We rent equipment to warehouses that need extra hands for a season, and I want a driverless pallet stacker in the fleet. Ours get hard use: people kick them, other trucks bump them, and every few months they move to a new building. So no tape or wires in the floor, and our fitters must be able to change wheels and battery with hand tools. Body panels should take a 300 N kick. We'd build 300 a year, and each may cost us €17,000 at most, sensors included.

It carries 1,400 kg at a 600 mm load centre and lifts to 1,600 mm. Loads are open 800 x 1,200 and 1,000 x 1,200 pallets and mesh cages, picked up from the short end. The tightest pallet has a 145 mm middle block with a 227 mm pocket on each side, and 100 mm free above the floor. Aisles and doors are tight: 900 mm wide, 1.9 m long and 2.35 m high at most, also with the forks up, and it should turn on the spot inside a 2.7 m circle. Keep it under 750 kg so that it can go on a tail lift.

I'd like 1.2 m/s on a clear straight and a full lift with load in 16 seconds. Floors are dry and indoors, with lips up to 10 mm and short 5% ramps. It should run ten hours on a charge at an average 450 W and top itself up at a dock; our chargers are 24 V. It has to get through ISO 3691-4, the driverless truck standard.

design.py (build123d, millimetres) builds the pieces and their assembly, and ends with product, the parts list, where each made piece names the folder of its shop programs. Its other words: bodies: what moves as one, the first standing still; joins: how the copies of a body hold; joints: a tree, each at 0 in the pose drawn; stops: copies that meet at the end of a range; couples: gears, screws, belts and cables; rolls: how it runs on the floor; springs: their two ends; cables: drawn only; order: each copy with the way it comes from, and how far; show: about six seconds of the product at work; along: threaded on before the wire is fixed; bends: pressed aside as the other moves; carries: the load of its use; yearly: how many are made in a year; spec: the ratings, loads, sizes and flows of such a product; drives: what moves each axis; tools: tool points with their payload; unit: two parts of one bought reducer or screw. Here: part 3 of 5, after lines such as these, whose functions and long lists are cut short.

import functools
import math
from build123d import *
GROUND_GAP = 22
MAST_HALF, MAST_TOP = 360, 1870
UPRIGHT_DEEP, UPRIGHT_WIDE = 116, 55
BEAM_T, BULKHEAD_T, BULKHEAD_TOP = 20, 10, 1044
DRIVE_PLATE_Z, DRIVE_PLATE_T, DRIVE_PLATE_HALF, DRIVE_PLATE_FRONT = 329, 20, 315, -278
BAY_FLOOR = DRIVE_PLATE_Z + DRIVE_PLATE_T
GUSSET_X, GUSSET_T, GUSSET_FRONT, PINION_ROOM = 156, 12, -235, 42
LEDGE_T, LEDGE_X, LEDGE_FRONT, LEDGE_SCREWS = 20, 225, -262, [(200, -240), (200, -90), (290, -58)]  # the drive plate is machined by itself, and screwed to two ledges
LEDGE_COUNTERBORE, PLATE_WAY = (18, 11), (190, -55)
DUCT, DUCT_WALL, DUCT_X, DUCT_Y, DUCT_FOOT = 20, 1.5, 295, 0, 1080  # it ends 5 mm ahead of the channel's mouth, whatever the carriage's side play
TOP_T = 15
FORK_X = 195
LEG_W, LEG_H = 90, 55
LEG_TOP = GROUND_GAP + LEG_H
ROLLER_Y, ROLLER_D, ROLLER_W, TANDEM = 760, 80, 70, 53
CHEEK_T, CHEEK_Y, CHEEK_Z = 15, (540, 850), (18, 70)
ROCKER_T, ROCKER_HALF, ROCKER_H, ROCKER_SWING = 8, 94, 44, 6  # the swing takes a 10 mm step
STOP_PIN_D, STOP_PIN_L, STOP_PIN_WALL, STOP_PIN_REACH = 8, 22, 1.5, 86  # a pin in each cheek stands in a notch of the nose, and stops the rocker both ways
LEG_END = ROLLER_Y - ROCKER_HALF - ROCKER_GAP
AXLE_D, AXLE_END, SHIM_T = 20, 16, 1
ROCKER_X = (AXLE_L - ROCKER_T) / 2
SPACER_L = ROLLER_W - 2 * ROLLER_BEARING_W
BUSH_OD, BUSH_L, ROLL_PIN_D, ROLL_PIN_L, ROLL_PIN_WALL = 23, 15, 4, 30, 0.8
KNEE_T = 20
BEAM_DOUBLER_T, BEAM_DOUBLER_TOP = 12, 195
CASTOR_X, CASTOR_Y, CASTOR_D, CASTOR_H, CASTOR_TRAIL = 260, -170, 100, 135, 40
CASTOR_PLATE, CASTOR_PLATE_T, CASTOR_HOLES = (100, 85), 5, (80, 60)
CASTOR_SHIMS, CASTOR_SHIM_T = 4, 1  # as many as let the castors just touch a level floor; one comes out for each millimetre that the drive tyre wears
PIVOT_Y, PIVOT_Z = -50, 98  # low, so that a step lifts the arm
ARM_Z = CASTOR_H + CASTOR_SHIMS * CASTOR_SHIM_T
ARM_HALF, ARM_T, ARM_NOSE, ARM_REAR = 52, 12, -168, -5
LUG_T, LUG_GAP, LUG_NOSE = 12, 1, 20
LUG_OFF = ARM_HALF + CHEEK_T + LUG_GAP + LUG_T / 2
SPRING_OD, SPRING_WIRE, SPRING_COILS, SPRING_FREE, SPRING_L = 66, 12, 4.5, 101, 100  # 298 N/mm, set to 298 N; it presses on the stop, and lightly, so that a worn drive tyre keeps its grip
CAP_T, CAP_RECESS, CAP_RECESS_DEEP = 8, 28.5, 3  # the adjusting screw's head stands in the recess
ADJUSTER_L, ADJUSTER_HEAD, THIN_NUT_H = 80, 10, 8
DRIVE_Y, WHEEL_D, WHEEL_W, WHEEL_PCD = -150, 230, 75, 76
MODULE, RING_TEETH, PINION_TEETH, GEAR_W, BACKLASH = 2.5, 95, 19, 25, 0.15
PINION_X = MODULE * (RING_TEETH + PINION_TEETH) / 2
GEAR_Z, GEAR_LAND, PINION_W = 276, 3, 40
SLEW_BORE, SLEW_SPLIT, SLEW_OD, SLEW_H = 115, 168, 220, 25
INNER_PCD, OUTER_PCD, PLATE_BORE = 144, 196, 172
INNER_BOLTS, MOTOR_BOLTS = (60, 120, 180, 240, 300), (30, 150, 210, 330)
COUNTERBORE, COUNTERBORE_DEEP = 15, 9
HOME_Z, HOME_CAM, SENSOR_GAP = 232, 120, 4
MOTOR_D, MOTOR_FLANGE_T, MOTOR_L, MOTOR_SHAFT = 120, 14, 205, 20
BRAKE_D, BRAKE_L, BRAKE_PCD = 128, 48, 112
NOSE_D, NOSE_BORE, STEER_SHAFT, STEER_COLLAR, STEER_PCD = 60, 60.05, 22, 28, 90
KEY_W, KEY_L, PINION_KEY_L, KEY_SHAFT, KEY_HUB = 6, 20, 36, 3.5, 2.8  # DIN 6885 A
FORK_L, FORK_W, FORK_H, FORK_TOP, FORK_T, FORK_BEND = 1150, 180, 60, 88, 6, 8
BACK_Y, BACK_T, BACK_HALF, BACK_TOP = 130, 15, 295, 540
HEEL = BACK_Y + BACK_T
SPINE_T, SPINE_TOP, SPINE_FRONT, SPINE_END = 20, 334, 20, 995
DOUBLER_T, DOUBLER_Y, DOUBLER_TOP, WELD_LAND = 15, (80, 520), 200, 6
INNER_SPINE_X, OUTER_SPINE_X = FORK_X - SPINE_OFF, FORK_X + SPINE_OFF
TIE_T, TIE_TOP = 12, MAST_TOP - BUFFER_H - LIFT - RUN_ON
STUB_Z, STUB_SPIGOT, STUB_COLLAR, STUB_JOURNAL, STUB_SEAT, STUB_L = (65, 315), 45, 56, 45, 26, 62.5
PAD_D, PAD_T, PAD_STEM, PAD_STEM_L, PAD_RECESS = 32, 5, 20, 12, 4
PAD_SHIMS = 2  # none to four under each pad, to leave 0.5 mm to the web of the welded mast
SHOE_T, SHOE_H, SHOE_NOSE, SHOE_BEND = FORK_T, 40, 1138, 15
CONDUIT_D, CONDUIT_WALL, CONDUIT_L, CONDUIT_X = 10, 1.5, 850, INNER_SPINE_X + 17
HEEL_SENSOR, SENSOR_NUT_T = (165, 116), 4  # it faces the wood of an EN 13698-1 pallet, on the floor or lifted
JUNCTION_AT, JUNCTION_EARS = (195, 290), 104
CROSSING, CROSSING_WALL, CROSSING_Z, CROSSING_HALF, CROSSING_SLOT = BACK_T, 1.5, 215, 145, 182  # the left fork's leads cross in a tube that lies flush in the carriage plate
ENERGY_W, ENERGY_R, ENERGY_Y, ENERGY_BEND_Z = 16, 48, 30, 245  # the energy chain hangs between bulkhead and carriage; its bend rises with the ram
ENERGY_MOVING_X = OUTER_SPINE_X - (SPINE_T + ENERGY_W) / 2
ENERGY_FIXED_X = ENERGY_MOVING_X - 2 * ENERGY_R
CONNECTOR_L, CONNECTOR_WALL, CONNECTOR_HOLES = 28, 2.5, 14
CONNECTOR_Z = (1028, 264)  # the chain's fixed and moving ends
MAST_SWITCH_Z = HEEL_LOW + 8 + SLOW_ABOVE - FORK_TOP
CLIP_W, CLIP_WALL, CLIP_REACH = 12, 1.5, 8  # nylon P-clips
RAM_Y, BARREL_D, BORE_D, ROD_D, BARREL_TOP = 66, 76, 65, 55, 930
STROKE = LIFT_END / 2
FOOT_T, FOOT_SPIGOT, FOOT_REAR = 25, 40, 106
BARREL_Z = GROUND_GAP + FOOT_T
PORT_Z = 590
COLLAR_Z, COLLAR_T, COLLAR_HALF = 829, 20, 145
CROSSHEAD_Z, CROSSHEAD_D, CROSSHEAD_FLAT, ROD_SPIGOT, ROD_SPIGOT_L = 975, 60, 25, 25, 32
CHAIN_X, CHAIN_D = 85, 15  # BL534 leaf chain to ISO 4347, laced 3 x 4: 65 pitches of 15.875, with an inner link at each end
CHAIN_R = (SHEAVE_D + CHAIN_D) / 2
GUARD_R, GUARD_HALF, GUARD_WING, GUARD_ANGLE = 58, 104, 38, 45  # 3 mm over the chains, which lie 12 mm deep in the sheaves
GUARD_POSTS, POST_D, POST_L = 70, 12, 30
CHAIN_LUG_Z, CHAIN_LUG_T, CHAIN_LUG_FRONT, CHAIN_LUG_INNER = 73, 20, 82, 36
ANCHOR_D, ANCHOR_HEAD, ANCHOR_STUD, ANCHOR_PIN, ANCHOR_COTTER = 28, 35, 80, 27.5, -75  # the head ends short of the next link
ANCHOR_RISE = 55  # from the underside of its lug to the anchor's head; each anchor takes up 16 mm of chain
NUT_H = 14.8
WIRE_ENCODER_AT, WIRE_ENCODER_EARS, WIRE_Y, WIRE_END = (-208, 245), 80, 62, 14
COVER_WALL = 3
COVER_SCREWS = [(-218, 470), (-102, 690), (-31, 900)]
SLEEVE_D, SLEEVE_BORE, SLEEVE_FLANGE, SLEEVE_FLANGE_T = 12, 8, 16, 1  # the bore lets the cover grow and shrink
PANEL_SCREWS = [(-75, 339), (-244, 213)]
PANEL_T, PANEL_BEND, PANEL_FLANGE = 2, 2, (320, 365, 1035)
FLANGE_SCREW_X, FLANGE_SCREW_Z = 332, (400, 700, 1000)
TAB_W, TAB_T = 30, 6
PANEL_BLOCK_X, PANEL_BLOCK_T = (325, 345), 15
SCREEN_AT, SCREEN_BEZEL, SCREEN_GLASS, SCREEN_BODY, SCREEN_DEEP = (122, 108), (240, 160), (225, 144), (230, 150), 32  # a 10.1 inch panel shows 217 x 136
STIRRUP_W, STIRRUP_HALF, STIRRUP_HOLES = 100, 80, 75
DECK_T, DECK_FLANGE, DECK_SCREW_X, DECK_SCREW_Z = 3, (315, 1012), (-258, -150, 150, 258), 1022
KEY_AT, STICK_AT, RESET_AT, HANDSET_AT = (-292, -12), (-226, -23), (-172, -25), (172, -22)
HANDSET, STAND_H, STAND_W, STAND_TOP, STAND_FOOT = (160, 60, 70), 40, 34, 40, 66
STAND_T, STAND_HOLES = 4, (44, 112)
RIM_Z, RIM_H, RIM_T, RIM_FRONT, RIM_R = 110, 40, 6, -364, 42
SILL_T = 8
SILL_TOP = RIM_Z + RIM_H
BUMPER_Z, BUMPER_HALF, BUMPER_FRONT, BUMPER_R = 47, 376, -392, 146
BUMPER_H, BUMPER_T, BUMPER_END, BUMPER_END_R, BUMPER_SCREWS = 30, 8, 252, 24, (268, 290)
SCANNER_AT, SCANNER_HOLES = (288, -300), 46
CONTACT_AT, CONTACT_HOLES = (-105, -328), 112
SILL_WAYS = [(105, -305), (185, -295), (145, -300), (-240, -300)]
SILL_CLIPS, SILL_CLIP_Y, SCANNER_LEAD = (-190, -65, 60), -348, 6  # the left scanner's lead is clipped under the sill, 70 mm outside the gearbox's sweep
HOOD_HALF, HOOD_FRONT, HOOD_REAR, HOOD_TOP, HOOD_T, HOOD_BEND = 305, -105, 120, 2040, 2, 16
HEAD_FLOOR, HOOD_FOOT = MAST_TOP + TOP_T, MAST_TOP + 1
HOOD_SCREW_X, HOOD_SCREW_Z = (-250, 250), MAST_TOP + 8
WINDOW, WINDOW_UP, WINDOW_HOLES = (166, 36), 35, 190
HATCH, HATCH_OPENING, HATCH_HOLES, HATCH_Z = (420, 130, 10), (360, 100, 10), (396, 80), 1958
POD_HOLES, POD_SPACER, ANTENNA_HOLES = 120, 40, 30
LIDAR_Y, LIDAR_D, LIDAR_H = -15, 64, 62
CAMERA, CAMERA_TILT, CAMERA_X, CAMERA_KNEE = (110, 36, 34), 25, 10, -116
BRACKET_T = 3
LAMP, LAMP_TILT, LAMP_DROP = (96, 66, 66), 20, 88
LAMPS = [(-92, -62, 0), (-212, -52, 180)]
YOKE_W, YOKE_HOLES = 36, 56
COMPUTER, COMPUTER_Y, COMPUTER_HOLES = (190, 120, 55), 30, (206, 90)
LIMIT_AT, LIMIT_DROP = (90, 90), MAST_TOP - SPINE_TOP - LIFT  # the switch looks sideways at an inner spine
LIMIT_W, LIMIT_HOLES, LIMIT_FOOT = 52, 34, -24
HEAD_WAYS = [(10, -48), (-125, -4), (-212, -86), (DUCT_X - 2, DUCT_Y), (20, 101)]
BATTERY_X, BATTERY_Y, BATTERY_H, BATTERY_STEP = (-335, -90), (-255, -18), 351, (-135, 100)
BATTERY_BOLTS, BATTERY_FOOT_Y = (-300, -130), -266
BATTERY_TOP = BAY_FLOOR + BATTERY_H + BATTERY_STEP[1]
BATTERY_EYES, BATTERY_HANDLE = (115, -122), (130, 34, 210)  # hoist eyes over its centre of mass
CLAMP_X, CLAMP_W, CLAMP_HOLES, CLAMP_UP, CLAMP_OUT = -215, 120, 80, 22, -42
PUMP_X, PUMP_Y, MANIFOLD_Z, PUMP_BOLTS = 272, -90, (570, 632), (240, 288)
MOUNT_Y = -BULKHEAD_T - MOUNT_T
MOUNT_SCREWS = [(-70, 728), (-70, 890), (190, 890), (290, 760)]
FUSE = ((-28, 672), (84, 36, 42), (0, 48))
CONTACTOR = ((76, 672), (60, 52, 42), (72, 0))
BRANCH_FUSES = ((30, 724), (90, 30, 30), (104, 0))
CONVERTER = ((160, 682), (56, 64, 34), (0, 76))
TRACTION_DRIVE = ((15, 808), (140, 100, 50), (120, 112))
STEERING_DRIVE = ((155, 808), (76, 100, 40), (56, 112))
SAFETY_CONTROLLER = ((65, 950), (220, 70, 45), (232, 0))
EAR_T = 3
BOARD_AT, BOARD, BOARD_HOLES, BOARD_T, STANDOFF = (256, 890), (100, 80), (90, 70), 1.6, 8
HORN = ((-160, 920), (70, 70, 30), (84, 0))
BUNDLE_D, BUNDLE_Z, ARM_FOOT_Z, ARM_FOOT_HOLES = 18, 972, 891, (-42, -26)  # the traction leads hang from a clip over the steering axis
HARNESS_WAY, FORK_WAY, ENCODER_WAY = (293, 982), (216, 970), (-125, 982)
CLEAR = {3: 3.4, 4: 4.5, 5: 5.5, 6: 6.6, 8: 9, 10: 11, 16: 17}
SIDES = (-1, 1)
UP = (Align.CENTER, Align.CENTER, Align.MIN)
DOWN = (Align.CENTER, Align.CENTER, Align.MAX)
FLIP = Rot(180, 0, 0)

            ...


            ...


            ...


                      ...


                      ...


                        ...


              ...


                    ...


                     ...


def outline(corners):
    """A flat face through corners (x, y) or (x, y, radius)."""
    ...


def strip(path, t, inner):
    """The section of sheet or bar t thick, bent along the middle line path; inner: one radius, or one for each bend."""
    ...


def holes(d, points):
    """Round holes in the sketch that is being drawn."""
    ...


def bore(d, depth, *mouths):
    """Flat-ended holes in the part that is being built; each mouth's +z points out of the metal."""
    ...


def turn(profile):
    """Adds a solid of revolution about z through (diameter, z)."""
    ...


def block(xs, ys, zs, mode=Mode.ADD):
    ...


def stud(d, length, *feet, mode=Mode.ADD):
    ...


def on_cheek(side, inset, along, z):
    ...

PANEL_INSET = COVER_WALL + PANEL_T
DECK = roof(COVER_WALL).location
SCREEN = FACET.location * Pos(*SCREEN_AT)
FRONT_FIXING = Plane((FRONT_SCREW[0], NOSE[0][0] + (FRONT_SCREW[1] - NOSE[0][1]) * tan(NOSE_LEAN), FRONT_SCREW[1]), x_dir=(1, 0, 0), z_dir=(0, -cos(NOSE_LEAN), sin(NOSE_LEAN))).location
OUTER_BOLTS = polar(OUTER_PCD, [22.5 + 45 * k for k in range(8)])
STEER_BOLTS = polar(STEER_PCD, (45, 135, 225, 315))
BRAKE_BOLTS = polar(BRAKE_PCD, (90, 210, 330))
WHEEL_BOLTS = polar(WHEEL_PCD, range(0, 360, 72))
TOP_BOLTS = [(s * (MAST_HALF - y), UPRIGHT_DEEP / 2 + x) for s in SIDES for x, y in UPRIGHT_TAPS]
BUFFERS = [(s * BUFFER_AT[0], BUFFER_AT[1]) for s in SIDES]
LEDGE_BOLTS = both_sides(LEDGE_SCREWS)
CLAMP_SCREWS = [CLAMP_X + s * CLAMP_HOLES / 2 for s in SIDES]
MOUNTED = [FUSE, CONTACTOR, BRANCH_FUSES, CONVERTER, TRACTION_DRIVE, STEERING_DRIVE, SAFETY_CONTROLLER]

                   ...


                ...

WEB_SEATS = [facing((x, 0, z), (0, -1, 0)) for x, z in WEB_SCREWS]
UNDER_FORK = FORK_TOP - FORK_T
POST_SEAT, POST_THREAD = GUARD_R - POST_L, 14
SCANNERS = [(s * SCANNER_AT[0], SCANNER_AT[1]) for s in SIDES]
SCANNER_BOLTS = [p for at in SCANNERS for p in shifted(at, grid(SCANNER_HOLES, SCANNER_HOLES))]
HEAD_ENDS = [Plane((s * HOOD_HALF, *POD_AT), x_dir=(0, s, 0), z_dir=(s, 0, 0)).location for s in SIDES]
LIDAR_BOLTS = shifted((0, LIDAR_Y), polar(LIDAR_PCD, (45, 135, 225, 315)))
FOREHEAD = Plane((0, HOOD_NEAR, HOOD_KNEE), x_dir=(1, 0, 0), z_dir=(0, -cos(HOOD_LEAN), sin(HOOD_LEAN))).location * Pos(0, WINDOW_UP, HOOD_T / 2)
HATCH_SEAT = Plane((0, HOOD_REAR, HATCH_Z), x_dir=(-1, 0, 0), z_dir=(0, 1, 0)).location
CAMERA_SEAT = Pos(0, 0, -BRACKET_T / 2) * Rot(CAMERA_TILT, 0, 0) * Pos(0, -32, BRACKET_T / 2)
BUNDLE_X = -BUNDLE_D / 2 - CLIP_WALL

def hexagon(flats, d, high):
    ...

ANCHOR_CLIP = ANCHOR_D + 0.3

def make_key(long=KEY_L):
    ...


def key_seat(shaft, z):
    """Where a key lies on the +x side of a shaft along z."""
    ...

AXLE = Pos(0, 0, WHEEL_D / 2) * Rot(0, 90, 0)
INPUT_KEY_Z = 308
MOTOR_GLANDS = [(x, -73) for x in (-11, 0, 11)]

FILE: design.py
def make_motor_stator():
    top = MOTOR_L
    with BuildPart() as motor:
        turn([(20.1, -4), (SLEW_BORE - 0.05, -4), (SLEW_BORE - 0.05, 0), (162, 0), (162, MOTOR_FLANGE_T), (MOTOR_D, MOTOR_FLANGE_T), (MOTOR_D, top - 16), (BRAKE_D, top - 14), (BRAKE_D, top), (20.1, top),
              (20.1, top - 28), (71, top - 28), (71, 30), (20.1, 30)])
        block((-18, 18), (-83, -55), (85, 140))  # terminal box
        stud(10, 8, *[(x, y, 140) for x, y in MOTOR_GLANDS])
        bore(CLEAR[8], MOTOR_FLANGE_T, *[Pos(x, y, MOTOR_FLANGE_T) for x, y in polar(INNER_PCD, MOTOR_BOLTS)])
        bore(6, 13, *[Pos(x, y, top) for x, y in BRAKE_BOLTS])
    return motor.part


def make_motor_rotor():
    low, high = 294 - DRIVE_PLATE_Z, MOTOR_L + BRAKE_L + 20
    with BuildPart() as rotor:
        turn([(0, low), (MOTOR_SHAFT, low), (MOTOR_SHAFT, 30.5), (70, 30.5), (70, MOTOR_L - 28.5), (MOTOR_SHAFT, MOTOR_L - 28.5), (MOTOR_SHAFT, MOTOR_L + 26), (10, MOTOR_L + 26), (10, high), (0, high)])
        for z in (INPUT_KEY_Z - DRIVE_PLATE_Z, MOTOR_L + 11):
            add(key_seat(MOTOR_SHAFT, z) * make_key(), mode=Mode.SUBTRACT)
    return rotor.part


def make_brake_body():
    with BuildPart() as brake:
        turn([(35, 9.2), (BRAKE_D - 1, 9.2), (BRAKE_D - 1, 16), (BRAKE_D, 16), (BRAKE_D, BRAKE_L - 1), (BRAKE_D - 2, BRAKE_L), (35, BRAKE_L)])
        stud(10, 10, *BRAKE_BOLTS)
        bore(6.4, BRAKE_L, *[Pos(x, y, BRAKE_L) for x, y in BRAKE_BOLTS])
        bore(4, 8, *[Pos(x, y, BRAKE_L) for x, y in grid(72, 0)])
    return brake.part


def make_brake_disc():
    with BuildPart() as disc:
        turn([(MOTOR_SHAFT, 0.1), (100, 0.1), (100, 9.1), (34, 9.1), (34, 22), (MOTOR_SHAFT, 22)])
        block((0, MOTOR_SHAFT / 2 + KEY_HUB), (-KEY_W / 2, KEY_W / 2), (0, 22), Mode.SUBTRACT)
    return disc.part


def make_motor_encoder():
    with BuildPart() as encoder:
        with BuildSketch():
            SlotOverall(84, 14)
            holes(CLEAR[4], grid(72, 0))
        extrude(amount=EAR_T)
        turn([(0, 0), (58, 0), (58, 30, 3), (0, 30)])
        bore(10.2, 22, facing((0, 0, 0), (0, 0, -1)))
    return encoder.part


def make_steering_gearmotor():
    """From the face of its flange; the output points down."""
    nose = GEAR_Z + GEAR_W + 4 - BAY_FLOOR
    with BuildPart() as motor:
        turn([(0, nose), (NOSE_D - 2, nose), (NOSE_D, nose + 1), (NOSE_D, 0), (104, 0), (104, 10), (76, 10), (76, 88, 4), (0, 88)])
        with BuildSketch(Plane.XY.offset(88)):
            RectangleRounded(60, 60, 6)
        extrude(amount=112)
        stud(56, 22, (0, 0, 200))  # absolute encoder
        stud(18, 10, (0, 0, 222))
        bore(STEER_COLLAR + 0.1, 40, facing((0, 0, nose), (0, 0, -1)))
        bore(CLEAR[6], 10, *[Pos(x, y, 10) for x, y in STEER_BOLTS])
    return motor.part


def make_steering_output():
    """From the pinion's underside."""
    with BuildPart() as shaft:
        turn([(0, 0.5), (STEER_SHAFT, 0.5), (STEER_SHAFT, PINION_W), (STEER_COLLAR, PINION_W), (STEER_COLLAR, PINION_W + 43.9), (0, PINION_W + 43.9)])
        add(key_seat(STEER_SHAFT, PINION_W / 2) * make_key(PINION_KEY_L), mode=Mode.SUBTRACT)
        bore(8, 20, facing((0, 0, 0.5), (0, 0, -1)))
    return shaft.part


# ======== Bought units: hydraulics
PISTON_Z, PISTON_H = 25, 45
def make_cylinder_barrel():
    top, gland = BARREL_TOP - BARREL_Z, PISTON_Z + PISTON_H + STROKE
    with BuildPart() as barrel:
        turn([(0, -22), (FOOT_SPIGOT - 2, -22), (FOOT_SPIGOT, -21), (FOOT_SPIGOT, 0), (BARREL_D, 0), (BARREL_D, top - 3), (BARREL_D - 6, top), (ROD_D + 0.1, top), (ROD_D + 0.1, gland), (BORE_D, gland), (BORE_D, PISTON_Z), (0, PISTON_Z)])
        port = facing((0, -BORE_D / 2, PORT_Z - BARREL_Z), (0, -1, 0))
        stud(30, 14, port)
        bore(16.66, 12, port * Pos(0, 0, 14))  # G3/8
        bore(10, 16, port * Pos(0, 0, 14))
    return barrel.part


def make_piston_rod():
    shoulder = CROSSHEAD_Z - CROSSHEAD_FLAT - BARREL_Z
    with BuildPart() as rod:
        turn([(0, PISTON_Z), (BORE_D - 0.2, PISTON_Z), (BORE_D - 0.2, PISTON_Z + PISTON_H), (ROD_D, PISTON_Z + PISTON_H), (ROD_D, shoulder), (ROD_SPIGOT, shoulder),
              (ROD_SPIGOT, shoulder + ROD_SPIGOT_L - 1), (ROD_SPIGOT - 2, shoulder + ROD_SPIGOT_L), (0, shoulder + ROD_SPIGOT_L)])
    return rod.part


def make_burst_valve():
    with BuildPart() as valve:
        turn([(8, -11), (16.66, -11), (16.66, 0), (24, 0), (24, 30), (16.66, 30), (16.66, 42), (8, 42)])
    return valve.part


ELBOW = (34, 28)
def make_hose_elbow():
    """From the face of its swivel nut; the hose leaves along +x."""
    out, up = ELBOW
    with BuildPart() as elbow:
        add(hexagon(22, 16.66, 14))
        turn([(0, 14), (20, 14), (20, up + 10, 4), (0, up + 10)])
        stud(18, out, facing((0, 0, up), (1, 0, 0)))
        bore(8, up - 14, facing((0, 0, 14), (0, 0, -1)))
        bore(8, out + 4, facing((out, 0, up), (1, 0, 0)))
    return elbow.part


def make_power_unit():
    """About its motor's axis, from the floor."""
    low, high = MANIFOLD_Z
    with BuildPart() as unit:
        with BuildSketch(Plane.XY.offset(BAY_FLOOR + 6)):  # tank
            RectangleRounded(134, 140, 22)
        extrude(amount=low - BAY_FLOOR - 6)
        block((-55, 55), (-62, 62), MANIFOLD_Z)
        block((-48, 32), (62, -BULKHEAD_T - PUMP_Y), MANIFOLD_Z)  # foot
        turn([(0, high), (114, high), (114, high + 165), (106, high + 170), (106, high + 198, 8), (0, high + 198)])
        block((-82, -50), (-22, 22), (high + 45, high + 105))  # start relay
        stud(10, 14, facing((-50, 0, high + 180), (-1, 0, 0)))  # minus stud
        stud(36, 50, facing((10, -62, low + 31), (0, -1, 0)))  # lowering valve
        stud(18, 22, facing((-34, -62, low + 31), (0, -1, 0)))  # relief valve
        stud(24, 22, facing((-55, -10, PORT_Z), (-1, 0, 0)))  # pressure port, G3/8
        stud(22, 40, facing((-55, 30, high - 20), (-1, 0, 0)))  # pressure switch: under 6 bar the chains are slack
        stud(30, 16, facing((-20, -70, low - 30), (0, -1, 0)))  # filler and breather
        bore(10, 18, *[facing((x - PUMP_X, -BULKHEAD_T - PUMP_Y, (low + high) / 2), (0, 1, 0)) for x in PUMP_BOLTS])
    return unit.part


# ======== Bought units: electrics and sensors
def make_battery():
    (left, right), (near, far), (step, rise) = BATTERY_X, BATTERY_Y, BATTERY_STEP
    with BuildPart() as battery:
        with BuildSketch(Plane.YZ.offset(left)):
            add(outline([(far, 0), (far, BATTERY_H + rise), (step, BATTERY_H + rise, 6), (step, BATTERY_H), (near, BATTERY_H, 6), (near, 8), (DRIVE_PLATE_FRONT + 2, 8), (DRIVE_PLATE_FRONT + 2, 0)]))
        extrude(amount=right - left)
        block((-152, -108), (-222, -158), (BATTERY_H, BATTERY_H + 20), Mode.ADD)  # main socket
        bore(30.2, 16, Pos(-130, -190, BATTERY_H + 20))
        stud(22, 12, facing((-130, near, 110), (0, -1, 0)))  # charging inlet
        stud(16, 12, (-108, -100, BATTERY_H + rise))  # signal socket
        middle, (wide, out, high) = (left + right) / 2, BATTERY_HANDLE
        with BuildSketch(Plane((middle, near, high))):  # handle
            add(strip(both_sides([(wide / 2, 0), (wide / 2, -out)]), 8, 10))
        extrude(amount=8, both=True)
        with BuildSketch(Plane(front(BATTERY_EYES[1]) * Pos(middle, BATTERY_H + rise + 16))):
            with GridLocations(BATTERY_EYES[0], 0, 2, 1):
                Circle(18)
                Circle(10, mode=Mode.SUBTRACT)
        extrude(amount=4, both=True)
        bore(CLEAR[6], 8, *[Pos(x, BATTERY_FOOT_Y, 8) for x in BATTERY_BOLTS])
        bore(6, 10, *[Pos(x, CLAMP_OUT - BULKHEAD_T, BATTERY_H + rise) for x in CLAMP_SCREWS])
    return battery.part


def make_battery_plug():
    with BuildPart() as plug:
        with BuildSketch():
            RectangleRounded(36, 56, 5)
        extrude(amount=28)
        Cylinder(15.1, 15, align=DOWN)
    return plug.part


def cased(unit, studs=(), plugs=(), fins=0):
    """A boxed unit on a flange with screw ears; studs and plugs (x, y) stand on its lid."""
    _, (wide, high, deep), apart = unit
    with BuildPart() as case:
        with BuildSketch():
            RectangleRounded(max(wide, apart[0] + 10), max(high, apart[1] + 10), 3)
            holes(CLEAR[4], grid(*apart))
        extrude(amount=EAR_T)
        with BuildSketch():
            RectangleRounded(wide, high, 5)
        extrude(amount=deep)
        chamfer(case.edges().group_by(Axis.Z)[-1], 2)
        for k in range(fins):
            x = 8 * k - 4 * fins + 2
            block((x, x + 4), (-high / 2, -high / 2 + 22), (deep - 8, deep), Mode.SUBTRACT)
        for x, y in studs:
            stud(16, 4, (x, y, deep))
            stud(8, 10, (x, y, deep))
        for x, y in plugs:
            block((x - 9, x + 9), (y - 7, y + 7), (deep, deep + 10))
    return case.part


FUSE_STUDS, CONTACTOR_STUDS = [(-30, 0), (26, 0)], [(-10, 0), (16, 0)]
SUPPLY_STUDS, PHASE_STUDS, FEEDBACK_PLUG = [(-55, -14), (55, -14)], [(-13, 28), (11, 28), (35, 28)], (58, 28)
SAFETY_PLUGS = [(-95, -15), (-95, 15), (-4, -15), (30, -15), (60, -15), (90, -15), (45, 15)]
def make_fuse_holder(): return cased(FUSE, FUSE_STUDS)
def make_contactor(): return cased(CONTACTOR, CONTACTOR_STUDS)
def make_branch_fuses(): return cased(BRANCH_FUSES)
def make_converter(): return cased(CONVERTER, fins=5)
def make_traction_drive(): return cased(TRACTION_DRIVE, SUPPLY_STUDS + PHASE_STUDS, [FEEDBACK_PLUG], 9)
def make_steering_drive(): return cased(STEERING_DRIVE, plugs=[(-12.5, 0)], fins=7)
def make_safety_controller(): return cased(SAFETY_CONTROLLER, plugs=SAFETY_PLUGS)
def make_horn(): return cased(HORN, fins=5)
def make_computer(): return cased((None, COMPUTER, COMPUTER_HOLES), plugs=[(0, -45)], fins=4)
def make_junction_box(): return cased((None, (90, 50, 30), (JUNCTION_EARS, 0)))
def make_height_encoder(): return cased((None, (64, 64, 74), (WIRE_ENCODER_EARS, 0)))


def make_wire_end():
    with BuildPart() as end:
        turn([(0, -8), (4, -8), (4, 0), (8, 0), (8, WIRE_END - 4), (3, WIRE_END), (0, WIRE_END)])
    return end.part


def make_touchscreen():
    with BuildPart() as screen:
        with BuildSketch():
            RectangleRounded(*SCREEN_BEZEL, 6)
        extrude(amount=4)
        with BuildSketch():
            RectangleRounded(*SCREEN_BODY, 5)
        extrude(amount=-SCREEN_DEEP)
        with Locations(SCREEN_PANE):
            Box(SCREEN_GLASS[0] + 2 * GLASS_ROOM, SCREEN_GLASS[1] + 2 * GLASS_ROOM, 2, align=UP, mode=Mode.SUBTRACT)  # the glass is bonded to the floor with foam tape
        bore(4, 11, *[facing((x, y, -SCREEN_DEEP), (0, 0, -1)) for x, y in grid(STIRRUP_HOLES, STIRRUP_HOLES)])
    return screen.part


SCREEN_PANE, GLASS_ROOM = Pos(0, 0, 2), 1
def make_screen_glass():
    with BuildPart() as glass:
        Box(*SCREEN_GLASS, 2, align=UP)
    return glass.part


def panel_control(profile):
    """A 22 mm control: its head above the panel, its thread and contact block below."""
    with BuildPart() as control:
        turn([(0, -14), (22, -14), (22, 0), *profile])
        block((-7.5, 7.5), (-7.5, 7.5), (-42, -14))
    return control.part


def make_joystick(): return panel_control([(40, 0), (40, 8), (30, 10), (32, 18), (22, 22), (24, 30), (14, 36), (14, 58), (24, 68), (42, 88, 4), (42, 100, 5), (0, 100)])
def make_key_switch(): return panel_control([(29.5, 0), (29.5, 14, 2), (20, 14), (18, 30, 3), (0, 30)])
def make_reset_button(): return panel_control([(29.5, 0), (29.5, 14, 2), (23, 14), (23, 19, 2), (0, 19)])


STOP_SEAT = facing((-HANDSET[0] / 2, 0, HANDSET[2] / 2 + 10), (-1, 0, 0))
def make_handset():
    long, wide, high = HANDSET
    with BuildPart() as handset:
        Box(long, wide, high, align=UP)
        fillet(handset.edges(), 9)
        stud(16, 4, *[(x, 0, high) for x in (-30, 0, 30)])
        block((14 - long / 2, long / 2 - 4), (4 - wide / 2, wide / 2 - 4), (10, high - 6), Mode.SUBTRACT)
        bore(22, 14, STOP_SEAT)
        bore(6.5, 10, FLIP)
        bore(4, 10, *[facing((x, y, 0), (0, 0, -1)) for x, y in grid(STAND_HOLES[0], 0)])
    return handset.part


def make_stop_body():
    with BuildPart() as body:
        turn([(0, -13), (22, -13), (22, 0), (29.5, 0), (29.5, 11, 1.2), (18.3, 11), (18.3, 5), (0, 5)])
    return body.part


def make_stop_head():
    with BuildPart() as head:
        turn([(0, 10), (18, 10), (18, 20), (40, 20, 1.5), (40, 39, 9), (0, 39)])
    return head.part


def make_safety_scanner():
    """Hangs from its base."""
    with BuildPart() as scanner:
        with BuildSketch():
            RectangleRounded(60, 60, 6)
        extrude(amount=-36)
        turn([(0, -36), (58, -36), (50, -66), (52, -66), (52, -72), (0, -72)])
        bore(4, 10, *[Pos(x, y) for x, y in grid(SCANNER_HOLES, SCANNER_HOLES)])
    return scanner.part


def make_navigation_scanner():
    with BuildPart() as scanner:
        turn([(0, 0), (LIDAR_D + 6, 0), (LIDAR_D + 6, 16), (LIDAR_D, 18), (LIDAR_D, LIDAR_H, 6), (0, LIDAR_H)])
        bore(4, 11, *[facing((x, y - LIDAR_Y, 0), (0, 0, -1)) for x, y in LIDAR_BOLTS])
    return scanner.part


def make_obstacle_sensor():
    with BuildPart() as sensor:
        with BuildSketch():
            RectangleRounded(WINDOW_HOLES + 14, WINDOW[1] + 6, 4)
        extrude(amount=-42)
        with BuildSketch():
            RectangleRounded(WINDOW[0] - 4, WINDOW[1] - 4, 5)
        extrude(amount=-10, mode=Mode.SUBTRACT)
        stud(24, 8, *[(x, 0, -10) for x in (-50, 0, 50)])
        bore(4, 11, *[Pos(x, y) for x, y in grid(WINDOW_HOLES, 0)])
    return sensor.part


CAMERA_PANE = Plane((0, -CAMERA[1] / 2 + 2, CAMERA[2] / 2), x_dir=(1, 0, 0), z_dir=(0, -1, 0)).location
def make_camera():
    with BuildPart() as camera:
        with BuildSketch(Plane.XZ):
            RectangleRounded(CAMERA[0], CAMERA[2], 8, align=(Align.CENTER, Align.MIN))
        extrude(amount=CAMERA[1] / 2, both=True)
        add(CAMERA_PANE * make_camera_window(), mode=Mode.SUBTRACT)
        bore(4, 8, *[facing((x, y, 0), (0, 0, -1)) for x, y in grid(YOKE_HOLES, 0)])
    return camera.part


def make_camera_window():
    with BuildPart() as window:
        with BuildSketch():
            SlotOverall(CAMERA[0] - 16, 18)
        extrude(amount=2)
    return window.part


def make_spot_lamp():
    """About its pivot; it shines along +z."""
    wide, high, deep = LAMP
    with BuildPart() as lamp:
        with BuildSketch():
            RectangleRounded(wide, high, 24)
        extrude(amount=deep / 2, both=True)
        chamfer(lamp.edges().group_by(Axis.Z)[0], 8)
        add(Pos(0, 0, deep / 2 - 3) * make_spot_lens(), mode=Mode.SUBTRACT)
        bore(6, 10, *[facing((s * wide / 2, 0, 0), (s, 0, 0)) for s in SIDES])
    return lamp.part


def make_spot_lens():
    with BuildPart() as lens:
        with BuildSketch():
            RectangleRounded(LAMP[0] - 8, LAMP[1] - 8, 20)
        extrude(amount=4)
        with Locations(*[(s * 20, 0, 4) for s in SIDES]):
            Cone(18, 10, 5, align=UP)
    return lens.part


def make_antenna():
    with BuildPart() as antenna:
        turn([(0, 0), (48, 0), (48, 14), (34, 36, 6), (0, 36)])
        bore(4, 11, *[facing((x, y, 0), (0, 0, -1)) for x, y in grid(0, ANTENNA_HOLES)])
    return antenna.part


def make_barrel_sensor():
    """M18 x 1, from its sensing face."""
    with BuildPart() as sensor:
        turn([(0, -50), (10, -50), (10, -42), (18, -42), (18, 0), (0, 0)])
    return sensor.part


def make_charging_contacts():
    with BuildPart() as contacts:
        with BuildSketch():
            RectangleRounded(CONTACT_HOLES + 16, 52, 4)
            holes(CLEAR[4], grid(CONTACT_HOLES, 0))
        extrude(amount=EAR_T)
        with Locations((0, 0, EAR_T)):
            with GridLocations(0, 26, 1, 2):
                Box(CONTACT_HOLES - 14, 21, 7, align=UP)
    return contacts.part


# ======== Where every copy stands
ACROSS = Rot(0, 90, 0)  # local z along x
DRIVE = Pos(0, DRIVE_Y, 0)
MOTOR = DRIVE * Pos(0, 0, DRIVE_PLATE_Z)
BRAKE = MOTOR * Pos(0, 0, MOTOR_L)
PINION = Pos(PINION_X, DRIVE_Y, GEAR_Z + GEAR_W - PINION_W)
STEER_MOTOR = Pos(PINION_X, DRIVE_Y, BAY_FLOOR)
ROLLER_AXES = [Pos(s * FORK_X, ROLLER_Y + k * TANDEM, ROLLER_D / 2) * ACROSS for s in SIDES for k in SIDES]
CHEEK_X = [s * FORK_X + k * (LEG_W + CHEEK_T) / 2 for s in SIDES for k in SIDES]
CASTORS = [Pos(s * CASTOR_X, CASTOR_Y, CASTOR_H) for s in SIDES]
SWIVELS = [c * Rot(0, 0, -90) for c in CASTORS]  # trailing toward the forks
ARM_SEATS = [Pos(s * CASTOR_X, CASTOR_Y, ARM_Z + ARM_T) for s in SIDES]
ARM_CHEEK_X = [s * CASTOR_X + k * (ARM_HALF + CHEEK_T / 2) for s in SIDES for k in SIDES]
LUG_X = [s * CASTOR_X + k * LUG_OFF for s in SIDES for k in SIDES]
ROCKER_PLATE_X = [s * FORK_X + k * ROCKER_X for s in SIDES for k in SIDES]

HOME_SWITCH = facing((HOME_CAM + SENSOR_GAP, DRIVE_Y, HOME_Z), (-1, 0, 0))
LIMIT_BRACKET = Pos(*LIMIT_AT, MAST_TOP)
LIMIT_SWITCH = facing((INNER_SPINE_X - SPINE_T / 2 - SENSOR_GAP, LIMIT_AT[1], MAST_TOP - LIMIT_DROP), (1, 0, 0))
GUARD = Pos(0, RAM_Y, CROSSHEAD_Z)
MAST_SWITCH = facing((OUTER_SPINE_X, SPINE_FRONT - SENSOR_GAP, MAST_SWITCH_Z), (0, 1, 0))
CONNECTORS = [Plane((x - way * ENERGY_W / 2, ENERGY_Y, z), x_dir=(0, 0, 1), z_dir=(way, 0, 0)).location for x, z, way in zip((ENERGY_FIXED_X, ENERGY_MOVING_X), CONNECTOR_Z, (1, -1))]
CROSSING_ENDS = [facing((s * CROSSING_HALF, BACK_Y + BACK_T / 2, CROSSING_Z), (-s, 0, 0)) for s in SIDES]
CAPS = [seat * Pos(0, 0, SPRING_L) for seat in ARM_SEATS]
BUNDLE_CLIP = Plane((BUNDLE_X, DRIVE_Y, BUNDLE_Z), x_dir=(0, 1, 0), z_dir=(1, 0, 0)).location
STUBS = [facing((s * (OUTER_SPINE_X + SPINE_T / 2), UPRIGHT_DEEP / 2, z), (s, 0, 0)) for s in SIDES for z in STUB_Z]
PORT = front(RAM_Y - BORE_D / 2 - 14) * Pos(0, PORT_Z)
PORT_ELBOW = PORT * Pos(0, 0, 30)
CROSSHEAD = Pos(0, RAM_Y, CROSSHEAD_Z) * Plane.YZ.location
SHEAVES = [facing((s * CHAIN_X, RAM_Y, CROSSHEAD_Z), (s, 0, 0)) for s in SIDES]
ANCHOR_SEATS = [(s * CHAIN_X, y, z) for y, z in ((RAM_Y - CHAIN_R, COLLAR_Z), (RAM_Y + CHAIN_R, CHAIN_LUG_Z)) for s in SIDES]
ANCHORS = [Pos(x, y, z + ANCHOR_RISE) for x, y, z in ANCHOR_SEATS]
UPRIGHTS = [Pos(s * MAST_HALF, UPRIGHT_DEEP / 2, GROUND_GAP) * Rot(0, 0, s * 90) for s in SIDES]
FORKS = [Pos(s * FORK_X, HEEL, FORK_TOP) for s in SIDES]
MOUNT = front(MOUNT_Y)
PCB = MOUNT * Pos(*BOARD_AT, STANDOFF)
JUNCTION = front(BACK_Y) * Pos(*JUNCTION_AT)
WIRE_ENCODER = Plane((WIRE_ENCODER_AT[0], 0, WIRE_ENCODER_AT[1]), x_dir=(1, 0, 0), z_dir=(0, 1, 0)).location
CLAMP = Pos(CLAMP_X, -BULKHEAD_T, BATTERY_TOP)
STAND = DECK * Pos(*HANDSET_AT)
STOP_BUTTON = STAND * Pos(0, 0, STAND_H) * STOP_SEAT
CONTROLS = [DECK * Pos(*at) for at in (KEY_AT, STICK_AT, RESET_AT)]
OBSTACLE = FOREHEAD * Pos(0, 0, -HOOD_T)
CAMERA_BEND = Pos(CAMERA_X, CAMERA_KNEE, MAST_TOP)
YOKES = [Pos(x, y, MAST_TOP) * Rot(0, 0, a) for x, y, a in LAMPS]
SPOTS = [yoke * Pos(0, 0, -LAMP_DROP) * Rot(90 + LAMP_TILT, 0, 0) for yoke in YOKES]
SILL_UNDER, UNDER_SKIN = SILL_TOP - SILL_T, UNDER_FORK - CONDUIT_D / 2
SCANNER_CLIPS = [Plane((x, SILL_CLIP_Y, SILL_UNDER), x_dir=(0, 1, 0), z_dir=(0, 0, -1)).location for x in SILL_CLIPS]
COVER_FIXINGS = [*[on_cheek(s, 0, *p) for s in SIDES for p in COVER_SCREWS], FRONT_FIXING]
YOKE_FIXINGS = [yoke * Pos(x, y) for yoke in YOKES for x, y in grid(YOKE_HOLES, 0)]


def pattern(frame, points, z, turned=Rot()):
    return [frame * Pos(x, y, z) * turned for x, y in points]


places = {
    "Base beam": [front(0)],
    "Bulkhead": [front(0)],
    "Drive plate": [Pos(0, 0, DRIVE_PLATE_Z)],
    "Drive ledge": [Pos(0, 0, DRIVE_PLATE_Z) * Rot(0, 180, 0), Pos(0, 0, DRIVE_PLATE_Z - LEDGE_T)],
    "Panel block": [Pos(0, 0, PANEL_SCREWS[0][1]) * Rot(0, 90 - 90 * s, 0) * Pos(0, 0, -PANEL_BLOCK_T / 2) for s in SIDES],
    "Drive plate screw": pattern(Pos(), LEDGE_BOLTS, BAY_FLOOR - LEDGE_COUNTERBORE[1]),
    "Gusset": [edgewise(s * GUSSET_X, GUSSET_T) for s in SIDES],
    "Upright": UPRIGHTS,
    "Web screw": [upright * seat for upright in UPRIGHTS for seat in WEB_SEATS],
    "Cable duct": [Pos(DUCT_X, DUCT_Y, DUCT_FOOT)],
    "Connector tab": [Pos(0, ENERGY_Y, CONNECTOR_Z[0]) * edgewise(ENERGY_FIXED_X - (ENERGY_W + TAB_T) / 2, TAB_T)],
    "Leg": [Pos(s * FORK_X, LEG_END, LEG_TOP - LEG_H / 2) * Rot(90, 0, 0) for s in SIDES],
    "Leg knee": [Pos(0, 0, LEG_TOP) * edgewise(s * FORK_X, KNEE_T) for s in SIDES],
    "Beam doubler": [Rot(0, 0, 180) * front(0), front(BEAM_DOUBLER_T)],
    "Leg cheek": [edgewise(x, CHEEK_T) for x in CHEEK_X],
    "Cylinder foot": [Pos(0, 0, GROUND_GAP)],
    "Cylinder collar": [Pos(0, 0, COLLAR_Z)],
    "Castor lug": [Pos(0, PIVOT_Y, PIVOT_Z) * edgewise(x, LUG_T) for x in LUG_X],
    "Skirt rim": [Pos(0, 0, RIM_Z)],
    "Sill plate": [Pos(0, 0, SILL_UNDER)],
    "Panel tab": [on_cheek(s, PANEL_INSET, *PANEL_SCREWS[1]) for s in SIDES],
    "Cover tab": [FRONT_FIXING * Pos(0, 0, -COVER_WALL)],
    "Top plate": [Pos(0, 0, MAST_TOP)],
    "Top plate screw": pattern(Pos(), TOP_BOLTS, HEAD_FLOOR),
    "Lift buffer": pattern(Pos(), BUFFERS, MAST_TOP, FLIP),

    "Rocker plate": [Pos(0, ROLLER_Y, ROLLER_D / 2) * edgewise(x, ROCKER_T) for x in ROCKER_PLATE_X],
    "Rocker pin": [Pos(s * FORK_X, ROLLER_Y, ROLLER_D / 2) * ACROSS for s in SIDES],
    "Rocker bush": [Pos(0, ROLLER_Y, ROLLER_D / 2) * edgewise(x, BUSH_L) for x in CHEEK_X],
    "Rocker roll pin": [Pos(x, ROLLER_Y, ROLLER_D / 2) for x in ROCKER_PLATE_X],
    "Rocker stop pin": [Pos(s * FORK_X + k * (LEG_W / 2 + CHEEK_T - STOP_PIN_L / 2), ROLLER_Y - STOP_PIN_REACH, ROLLER_D / 2) * ACROSS for s in SIDES for k in SIDES],  # driven in flush with the cheek's outside
    "Roller axle": ROLLER_AXES,
    "Load roller": ROLLER_AXES,
    "Roller bearing": [a * Pos(0, 0, z) for a in ROLLER_AXES for z in (-ROLLER_W / 2, SPACER_L / 2)],
    "Roller spacer": [a * Pos(0, 0, -SPACER_L / 2) for a in ROLLER_AXES],
    "Roller shim": [a * Pos(0, 0, z) for a in ROLLER_AXES for z in (-ROLLER_W / 2 - SHIM_T, ROLLER_W / 2)],

    "Castor arm": [seat * Pos(0, 0, -ARM_T) for seat in ARM_SEATS],
    "Castor cheek": [Pos(0, PIVOT_Y, PIVOT_Z) * edgewise(x, CHEEK_T) for x in ARM_CHEEK_X],
    "Castor bush": [Pos(0, PIVOT_Y, PIVOT_Z) * edgewise(x, BUSH_L) for x in ARM_CHEEK_X],
    "Castor pin": [Pos(s * CASTOR_X, PIVOT_Y, PIVOT_Z) * Rot(0, s * 90, 0) for s in SIDES],
    "Castor roll pin": [Pos(x, PIVOT_Y, PIVOT_Z) for x in (LUG_X[0], LUG_X[3])],
    "Castor shim": [c * Pos(0, 0, k * CASTOR_SHIM_T) for c in CASTORS for k in range(CASTOR_SHIMS)],
    "Spring seat": ARM_SEATS,
    "Castor spring": ARM_SEATS,
    "Spring cap": CAPS,
    "Adjusting screw": [cap * Pos(0, 0, CAP_T - CAP_RECESS_DEEP + ADJUSTER_HEAD) * FLIP for cap in CAPS],
    "Adjusting nut": [Pos(s * CASTOR_X, CASTOR_Y, DRIVE_PLATE_Z) * FLIP for s in SIDES],
    "Castor screw": [p for c in CASTORS for p in pattern(c, grid(*CASTOR_HOLES), -CASTOR_PLATE_T, FLIP)],

    "Wheel screw": pattern(DRIVE * AXLE, WHEEL_BOLTS, 5, FLIP),
    "Drive screw": pattern(MOTOR, polar(INNER_PCD, INNER_BOLTS), -COUNTERBORE_DEEP),
    "Motor screw": pattern(MOTOR, polar(INNER_PCD, MOTOR_BOLTS), MOTOR_FLANGE_T),
    "Slewing ring screw": pattern(DRIVE, OUTER_BOLTS, BAY_FLOOR - COUNTERBORE_DEEP),
    "Motor key": [DRIVE * key_seat(MOTOR_SHAFT, INPUT_KEY_Z), BRAKE * key_seat(MOTOR_SHAFT, 11)],
    "Brake screw": pattern(BRAKE, BRAKE_BOLTS, BRAKE_L),
    "Encoder screw": pattern(BRAKE, grid(72, 0), BRAKE_L + EAR_T),
    "Steering motor screw": pattern(STEER_MOTOR, STEER_BOLTS, 10),

    "Outer spine": [edgewise(s * OUTER_SPINE_X, SPINE_T) for s in SIDES],
    "Inner spine": [edgewise(s * INNER_SPINE_X, SPINE_T) for s in SIDES],
    "Heel doubler": [edgewise(s * (OUTER_SPINE_X - (SPINE_T + DOUBLER_T) / 2), DOUBLER_T) for s in SIDES],
    "Heel tie": [Pos(-FORK_X, 0, UNDER_FORK + TIE_T) * Rot(0, 180, 0), Pos(FORK_X, 0, UNDER_FORK)],
    "Carriage tie": [Pos(s * FORK_X, (50 + BACK_Y) / 2, TIE_TOP - TIE_T) for s in SIDES],
    "Pad shim": [s * Pos(0, 0, STUB_L - PAD_RECESS + k * SHIM_T) for s in STUBS for k in range(PAD_SHIMS)],
    "Chain lug": [Pos(0, 0, CHAIN_LUG_Z + CHAIN_LUG_T) * Rot(0, 180, 0), Pos(0, 0, CHAIN_LUG_Z)],
    "Cross conduit": CROSSING_ENDS[:1],
    "Conduit grommet": CROSSING_ENDS,
    "Energy chain connector": CONNECTORS,
    "Connector screw": [p for c in CONNECTORS for p in pattern(c, grid(CONNECTOR_HOLES, 0), CONNECTOR_WALL)],
    "Tip shoe": [f * Pos(0, 0, -FORK_T) for f in FORKS],
    "Fork conduit": [facing((s * CONDUIT_X, HEEL + 20, UNDER_SKIN), (0, 1, 0)) for s in SIDES],
    "Fork tip sensor": [f * facing((0, SHOE_NOSE + 6, -FORK_T - SHOE_H / 2), (0, 1, 0)) for f in FORKS],
    "Heel sensor": [facing((s * HEEL_SENSOR[0], HEEL - 1, HEEL_SENSOR[1]), (0, 1, 0)) for s in SIDES],
    "Sensor nut": [*[f * facing((0, SHOE_NOSE - SHOE_T / 2, -FORK_T - SHOE_H / 2), (0, -1, 0)) for f in FORKS], *[facing((s * HEEL_SENSOR[0], BACK_Y, HEEL_SENSOR[1]), (0, -1, 0)) for s in SIDES],
                   *[LIMIT_BRACKET * facing((x, 0, -LIMIT_DROP), (way, 0, 0)) for x, way in ((-BRACKET_T, -1), (0, 1))], facing((GUSSET_X - GUSSET_T / 2, DRIVE_Y, HOME_Z), (-1, 0, 0)),
                   facing((OUTER_SPINE_X, 0, MAST_SWITCH_Z), (0, 1, 0))],
    "Junction box screw": pattern(JUNCTION, grid(JUNCTION_EARS, 0), EAR_T),
    "Anchor pin": [a * Pos(-ANCHOR_D / 2, 0, ANCHOR_PIN) * ACROSS for a in ANCHORS],
    "Anchor clip": [a * Pos(ANCHOR_CLIP + 0.025 - ANCHOR_D / 2, 0, ANCHOR_PIN) * ACROSS for a in ANCHORS],
    "Anchor nut": [Pos(x, y, z + rise) for rise in (COLLAR_T, -NUT_H) for x, y, z in ANCHOR_SEATS],
    "Anchor split pin": [a * Plane((8, 0, ANCHOR_COTTER), x_dir=(0, 1, 0), z_dir=(1, 0, 0)).location for a in ANCHORS],
    "Guard post": pattern(GUARD, grid(GUARD_POSTS, 0), POST_SEAT),
    "Guard screw": pattern(GUARD, grid(GUARD_POSTS, 0), GUARD_R + BRACKET_T),
    "Clip screw": [clip * Pos(clip_screw(d), 0, 2 * CLIP_WALL) for clip, d in ((BUNDLE_CLIP, BUNDLE_D), *[(c, SCANNER_LEAD) for c in SCANNER_CLIPS])],
    "Scanner lead clip": SCANNER_CLIPS,
    "Cylinder set screw": [facing((0, RAM_Y + FOOT_SPIGOT / 2 + 20, GROUND_GAP + FOOT_T / 2), (0, 1, 0))],
    "Crosshead set screw": [CROSSHEAD * facing((ROD_SPIGOT / 2 + 20, 0, 0), (1, 0, 0))],
    "Power unit screw": [facing((x, 0, sum(MANIFOLD_Z) / 2), (0, 1, 0)) for x in PUMP_BOLTS],
    "Wire end": [Pos(WIRE_ENCODER_AT[0], WIRE_Y, TIE_TOP - TIE_T) * FLIP],
    "Height encoder screw": pattern(WIRE_ENCODER, grid(WIRE_ENCODER_EARS, 0), EAR_T),

    "Bumper screw": [facing((s * x, BEAM_DOUBLER_T, BUMPER_Z), (0, 1, 0)) for s in SIDES for x in BUMPER_SCREWS],
    "Bumper nose screw": [facing((s * GUSSET_X, BUMPER_FRONT - BUMPER_T / 2 + 0.03, BUMPER_Z), (0, -1, 0)) for s in SIDES],
    "Safety scanner": pattern(Pos(), SCANNERS, SILL_UNDER),
    "Scanner screw": pattern(Pos(), SCANNER_BOLTS, SILL_TOP),
    "Contact screw": pattern(Pos(*CONTACT_AT), grid(CONTACT_HOLES, 0), SILL_TOP + EAR_T),

    "Unit screw": pattern(MOUNT, [p for unit in MOUNTED for p in ears(unit)], EAR_T),
    "Cable arm screw": pattern(MOUNT, [(x, ARM_FOOT_Z) for x in ARM_FOOT_HOLES], BRACKET_T),
    "Board standoff": pattern(PCB, grid(*BOARD_HOLES), -STANDOFF),
    "Board screw": pattern(PCB, grid(*BOARD_HOLES), BOARD_T),
    "Electrical plate screw": pattern(MOUNT, MOUNT_SCREWS, 0),
    "Horn screw": pattern(front(-BULKHEAD_T), ears(HORN), EAR_T),
    "Battery screw": [Pos(x, BATTERY_FOOT_Y, BAY_FLOOR + 8) for x in BATTERY_BOLTS],
    "Clamp screw": [*[CLAMP * facing((x, -BRACKET_T, CLAMP_UP), (0, -1, 0)) for x, _ in grid(CLAMP_HOLES, 0)], *pattern(CLAMP * Pos(0, CLAMP_OUT), grid(CLAMP_HOLES, 0), BRACKET_T)],

    "Panel nut": [on_cheek(s, PANEL_INSET, *p) * FLIP for s in SIDES for p in COVER_SCREWS],
    "Panel flange screw": pattern(front(-BULKHEAD_T), [(s * FLANGE_SCREW_X, z) for s in SIDES for z in FLANGE_SCREW_Z], PANEL_T),
    "Panel screw": [on_cheek(s, COVER_WALL, *p) for s in SIDES for p in PANEL_SCREWS],
    "Cover sleeve": COVER_FIXINGS,
    "Cover screw": [f * Pos(0, 0, SLEEVE_FLANGE_T) for f in COVER_FIXINGS[:-1]],
    "Front screw": [FRONT_FIXING * Pos(0, 0, SLEEVE_FLANGE_T)],
    "Screen screw": pattern(SCREEN, grid(STIRRUP_HOLES, STIRRUP_HOLES), -SCREEN_DEEP - BRACKET_T, FLIP),
    "Deck screw": pattern(front(-BULKHEAD_T), [(x, DECK_SCREW_Z) for x in DECK_SCREW_X], DECK_T),
    "Control nut": [c * Pos(0, 0, -DECK_T - 6) for c in CONTROLS],
    "Handset screw": pattern(STAND, grid(STAND_HOLES[0], 0), STAND_H - STAND_T, FLIP),
    "Stand screw": pattern(STAND, grid(STAND_HOLES[1], 0), -DECK_T, FLIP),

    **dict.fromkeys(("Pod insert", "Pod spacer"), [p for end in HEAD_ENDS for p in pattern(end, grid(POD_HOLES, 0), POD_SPACER, FLIP)]),
    "Stand grommet": [STAND * Pos(0, 0, STAND_H - STAND_T) * FLIP],
    "Sill grommet": [*pattern(Pos(), SCANNERS + SILL_WAYS, SILL_TOP), Pos(*CONTACT_AT, SILL_UNDER) * FLIP],
    "Plate grommet": [Pos(*PLATE_WAY, BAY_FLOOR)],
    "Encoder grommet": [front(-BULKHEAD_T) * Pos(*ENCODER_WAY)],
    "Harness grommet": [front(-BULKHEAD_T) * Pos(*HARNESS_WAY)],
    "Cable gland": [front(-BULKHEAD_T) * Pos(*FORK_WAY)],
    "Head grommet": pattern(Pos(), HEAD_WAYS, HEAD_FLOOR),
    "Pod screw": [p for end in HEAD_ENDS for p in pattern(end, grid(POD_HOLES, 0), -HOOD_T, FLIP)],
    "Antenna screw": [p for end in HEAD_ENDS for p in pattern(end, grid(0, ANTENNA_HOLES), -HOOD_T, FLIP)],
    "Navigation scanner screw": pattern(Pos(), LIDAR_BOLTS, HOOD_TOP - HOOD_T, FLIP),
    "Obstacle sensor screw": pattern(OBSTACLE, grid(WINDOW_HOLES, 0), HOOD_T),
    "Hood screw": [facing((x, y, HOOD_SCREW_Z), (0, way, 0)) for y, way in ((HOOD_FRONT, -1), (HOOD_REAR, 1)) for x in HOOD_SCREW_X],
    "Hatch nut": pattern(HATCH_SEAT, grid(*HATCH_HOLES), -HOOD_T, FLIP),
    "Hatch screw": pattern(HATCH_SEAT, grid(*HATCH_HOLES), HOOD_T),
    "Switch bracket screw": pattern(LIMIT_BRACKET * Pos(LIMIT_FOOT, 0), grid(0, LIMIT_HOLES), -BRACKET_T, FLIP),
    "Computer screw": pattern(Pos(0, COMPUTER_Y), grid(*COMPUTER_HOLES), HEAD_FLOOR + EAR_T),
    "Camera screw": pattern(CAMERA_BEND * CAMERA_SEAT, grid(YOKE_HOLES, 0), -BRACKET_T, FLIP),
    "Bracket screw": pattern(CAMERA_BEND * Pos(0, 36), grid(YOKE_HOLES, 0), -BRACKET_T, FLIP),
    "Yoke nut": [f * Pos(0, 0, -BRACKET_T) * FLIP for f in YOKE_FIXINGS],
    "Yoke screw": [f * Pos(0, 0, TOP_T) for f in YOKE_FIXINGS],
    "Lamp screw": [yoke * facing((s * (LAMP[0] / 2 + BRACKET_T), 0, -LAMP_DROP), (s, 0, 0)) for yoke in YOKES for s in SIDES],
}


def named(piece, *numbers):
    """The names of a piece's copies: those numbered, or all."""
    return [f"{piece}-{k}" for k in numbers or range(1, len(places[piece]) + 1)]


def xyz(place): return [round(v, 3) for v in place.position]
def outward(place): return [round(v, 6) for v in Plane(place).z_dir]


# ======== Cables, hose and chains
def way(body, d, *corners):
    """Points with directions along straight runs between corners, which are rounded to a little over three diameters."""
    points = [Vector(*c) for c in corners]
    runs = [(b - a).normalized() for a, b in zip(points, points[1:])]
    stops = [(points[0], runs[0])]
    for corner, a, b in zip(points[1:], runs, runs[1:]):
        back = 3.2 * d * tan(a.get_angle(b) / 2)
        stops += [(corner - a * back, a), (corner + b * back, b)]
    stops.append((points[-1], runs[-1]))
    kept = [stop for stop, before in zip(stops, [None, *stops]) if not before or (stop[0] - before[0]).length > 0.5]
    return [[body, [round(v, 1) for v in p], [round(v, 3) for v in run]] for p, run in kept]


def lead(d, *corners, body="frame", finish="black rubber"):
    return {"d": d, "finish": finish, "through": way(body, d, *corners)}


def terminal(unit, at):
    (x, z), (_, _, deep), _ = unit
    return (x + at[0], MOUNT_Y - deep - 10, z + at[1])


def arch(d, a, b, y, **looks):
    """From one terminal of the electrical plate out to y, and back to another."""
    return lead(d, a, (a[0], y, a[2]), (b[0], y, b[2]), b, **looks)


def over_sheave(x):
    return [["ram", [x, round(RAM_Y - CHAIN_R * cos(a), 2), round(CROSSHEAD_Z + CHAIN_R * sin(a), 2)], [0, round(sin(a), 3), round(cos(a), 3)]] for a in range(0, 181, 45)]


def chain(x):  # BL534 leaf chain, 49 kN; its end links lie in the anchors' slots and it turns the sheave; drawn as a round strand
    near, far, rise = RAM_Y - CHAIN_R, RAM_Y + CHAIN_R, ANCHOR_RISE + ANCHOR_HEAD
    return {"d": CHAIN_D, "finish": "blackened steel", "through": [["frame", [x, near, COLLAR_Z + rise], [0, 0, 1]], *over_sheave(x), ["carriage", [x, far, CHAIN_LUG_Z + rise], [0, 0, -1]]]}


def energy_chain():
    """From the fixed connector down, round the hanging bend and up to the carriage's connector."""
    middle, (fixed, moving) = ENERGY_FIXED_X + ENERGY_R, (z - CONNECTOR_L / 2 for z in CONNECTOR_Z)
    bend = [["ram", [round(middle - ENERGY_R * cos(a), 2), ENERGY_Y, round(ENERGY_BEND_Z - ENERGY_R * sin(a), 2)], [round(sin(a), 3), 0, round(-cos(a), 3)]] for a in range(0, 181, 45)]
    return [["frame", [ENERGY_FIXED_X, ENERGY_Y, fixed], [0, 0, -1]], *bend, ["carriage", [ENERGY_MOVING_X, ENERGY_Y, moving], [0, 0, 1]]]


RED, ORANGE, GREY = "red rubber", "orange rubber", "grey plastic"
fuse_in, fuse_out = (terminal(FUSE, p) for p in FUSE_STUDS)
main_in, main_out = (terminal(CONTACTOR, p) for p in CONTACTOR_STUDS)
minus, plus = (terminal(TRACTION_DRIVE, p) for p in SUPPLY_STUDS)
phases, feedback = [terminal(TRACTION_DRIVE, p) for p in PHASE_STUDS], terminal(TRACTION_DRIVE, FEEDBACK_PLUG)
battery_port, screen_port, fork_port, left_scan, strip_port, right_scan, home_port = (terminal(SAFETY_CONTROLLER, p) for p in SAFETY_PLUGS)
PLUG_TOP, BRANCH_Z = BAY_FLOOR + BATTERY_H + 48, BRANCH_FUSES[0][1]
UNDER_SILL, HEAD_RUN, BOX_FOOT = SILL_UNDER - CLIP_WALL - SCANNER_LEAD / 2, HEAD_FLOOR + 40, JUNCTION_AT[1] - 25
TIP_Z = UNDER_FORK - SHOE_H / 2
BOARD_Y, BOARD_EDGE = MOUNT_Y - STANDOFF - BOARD_T - 5, BOARD_AT[1] - BOARD[1] / 2 + 3
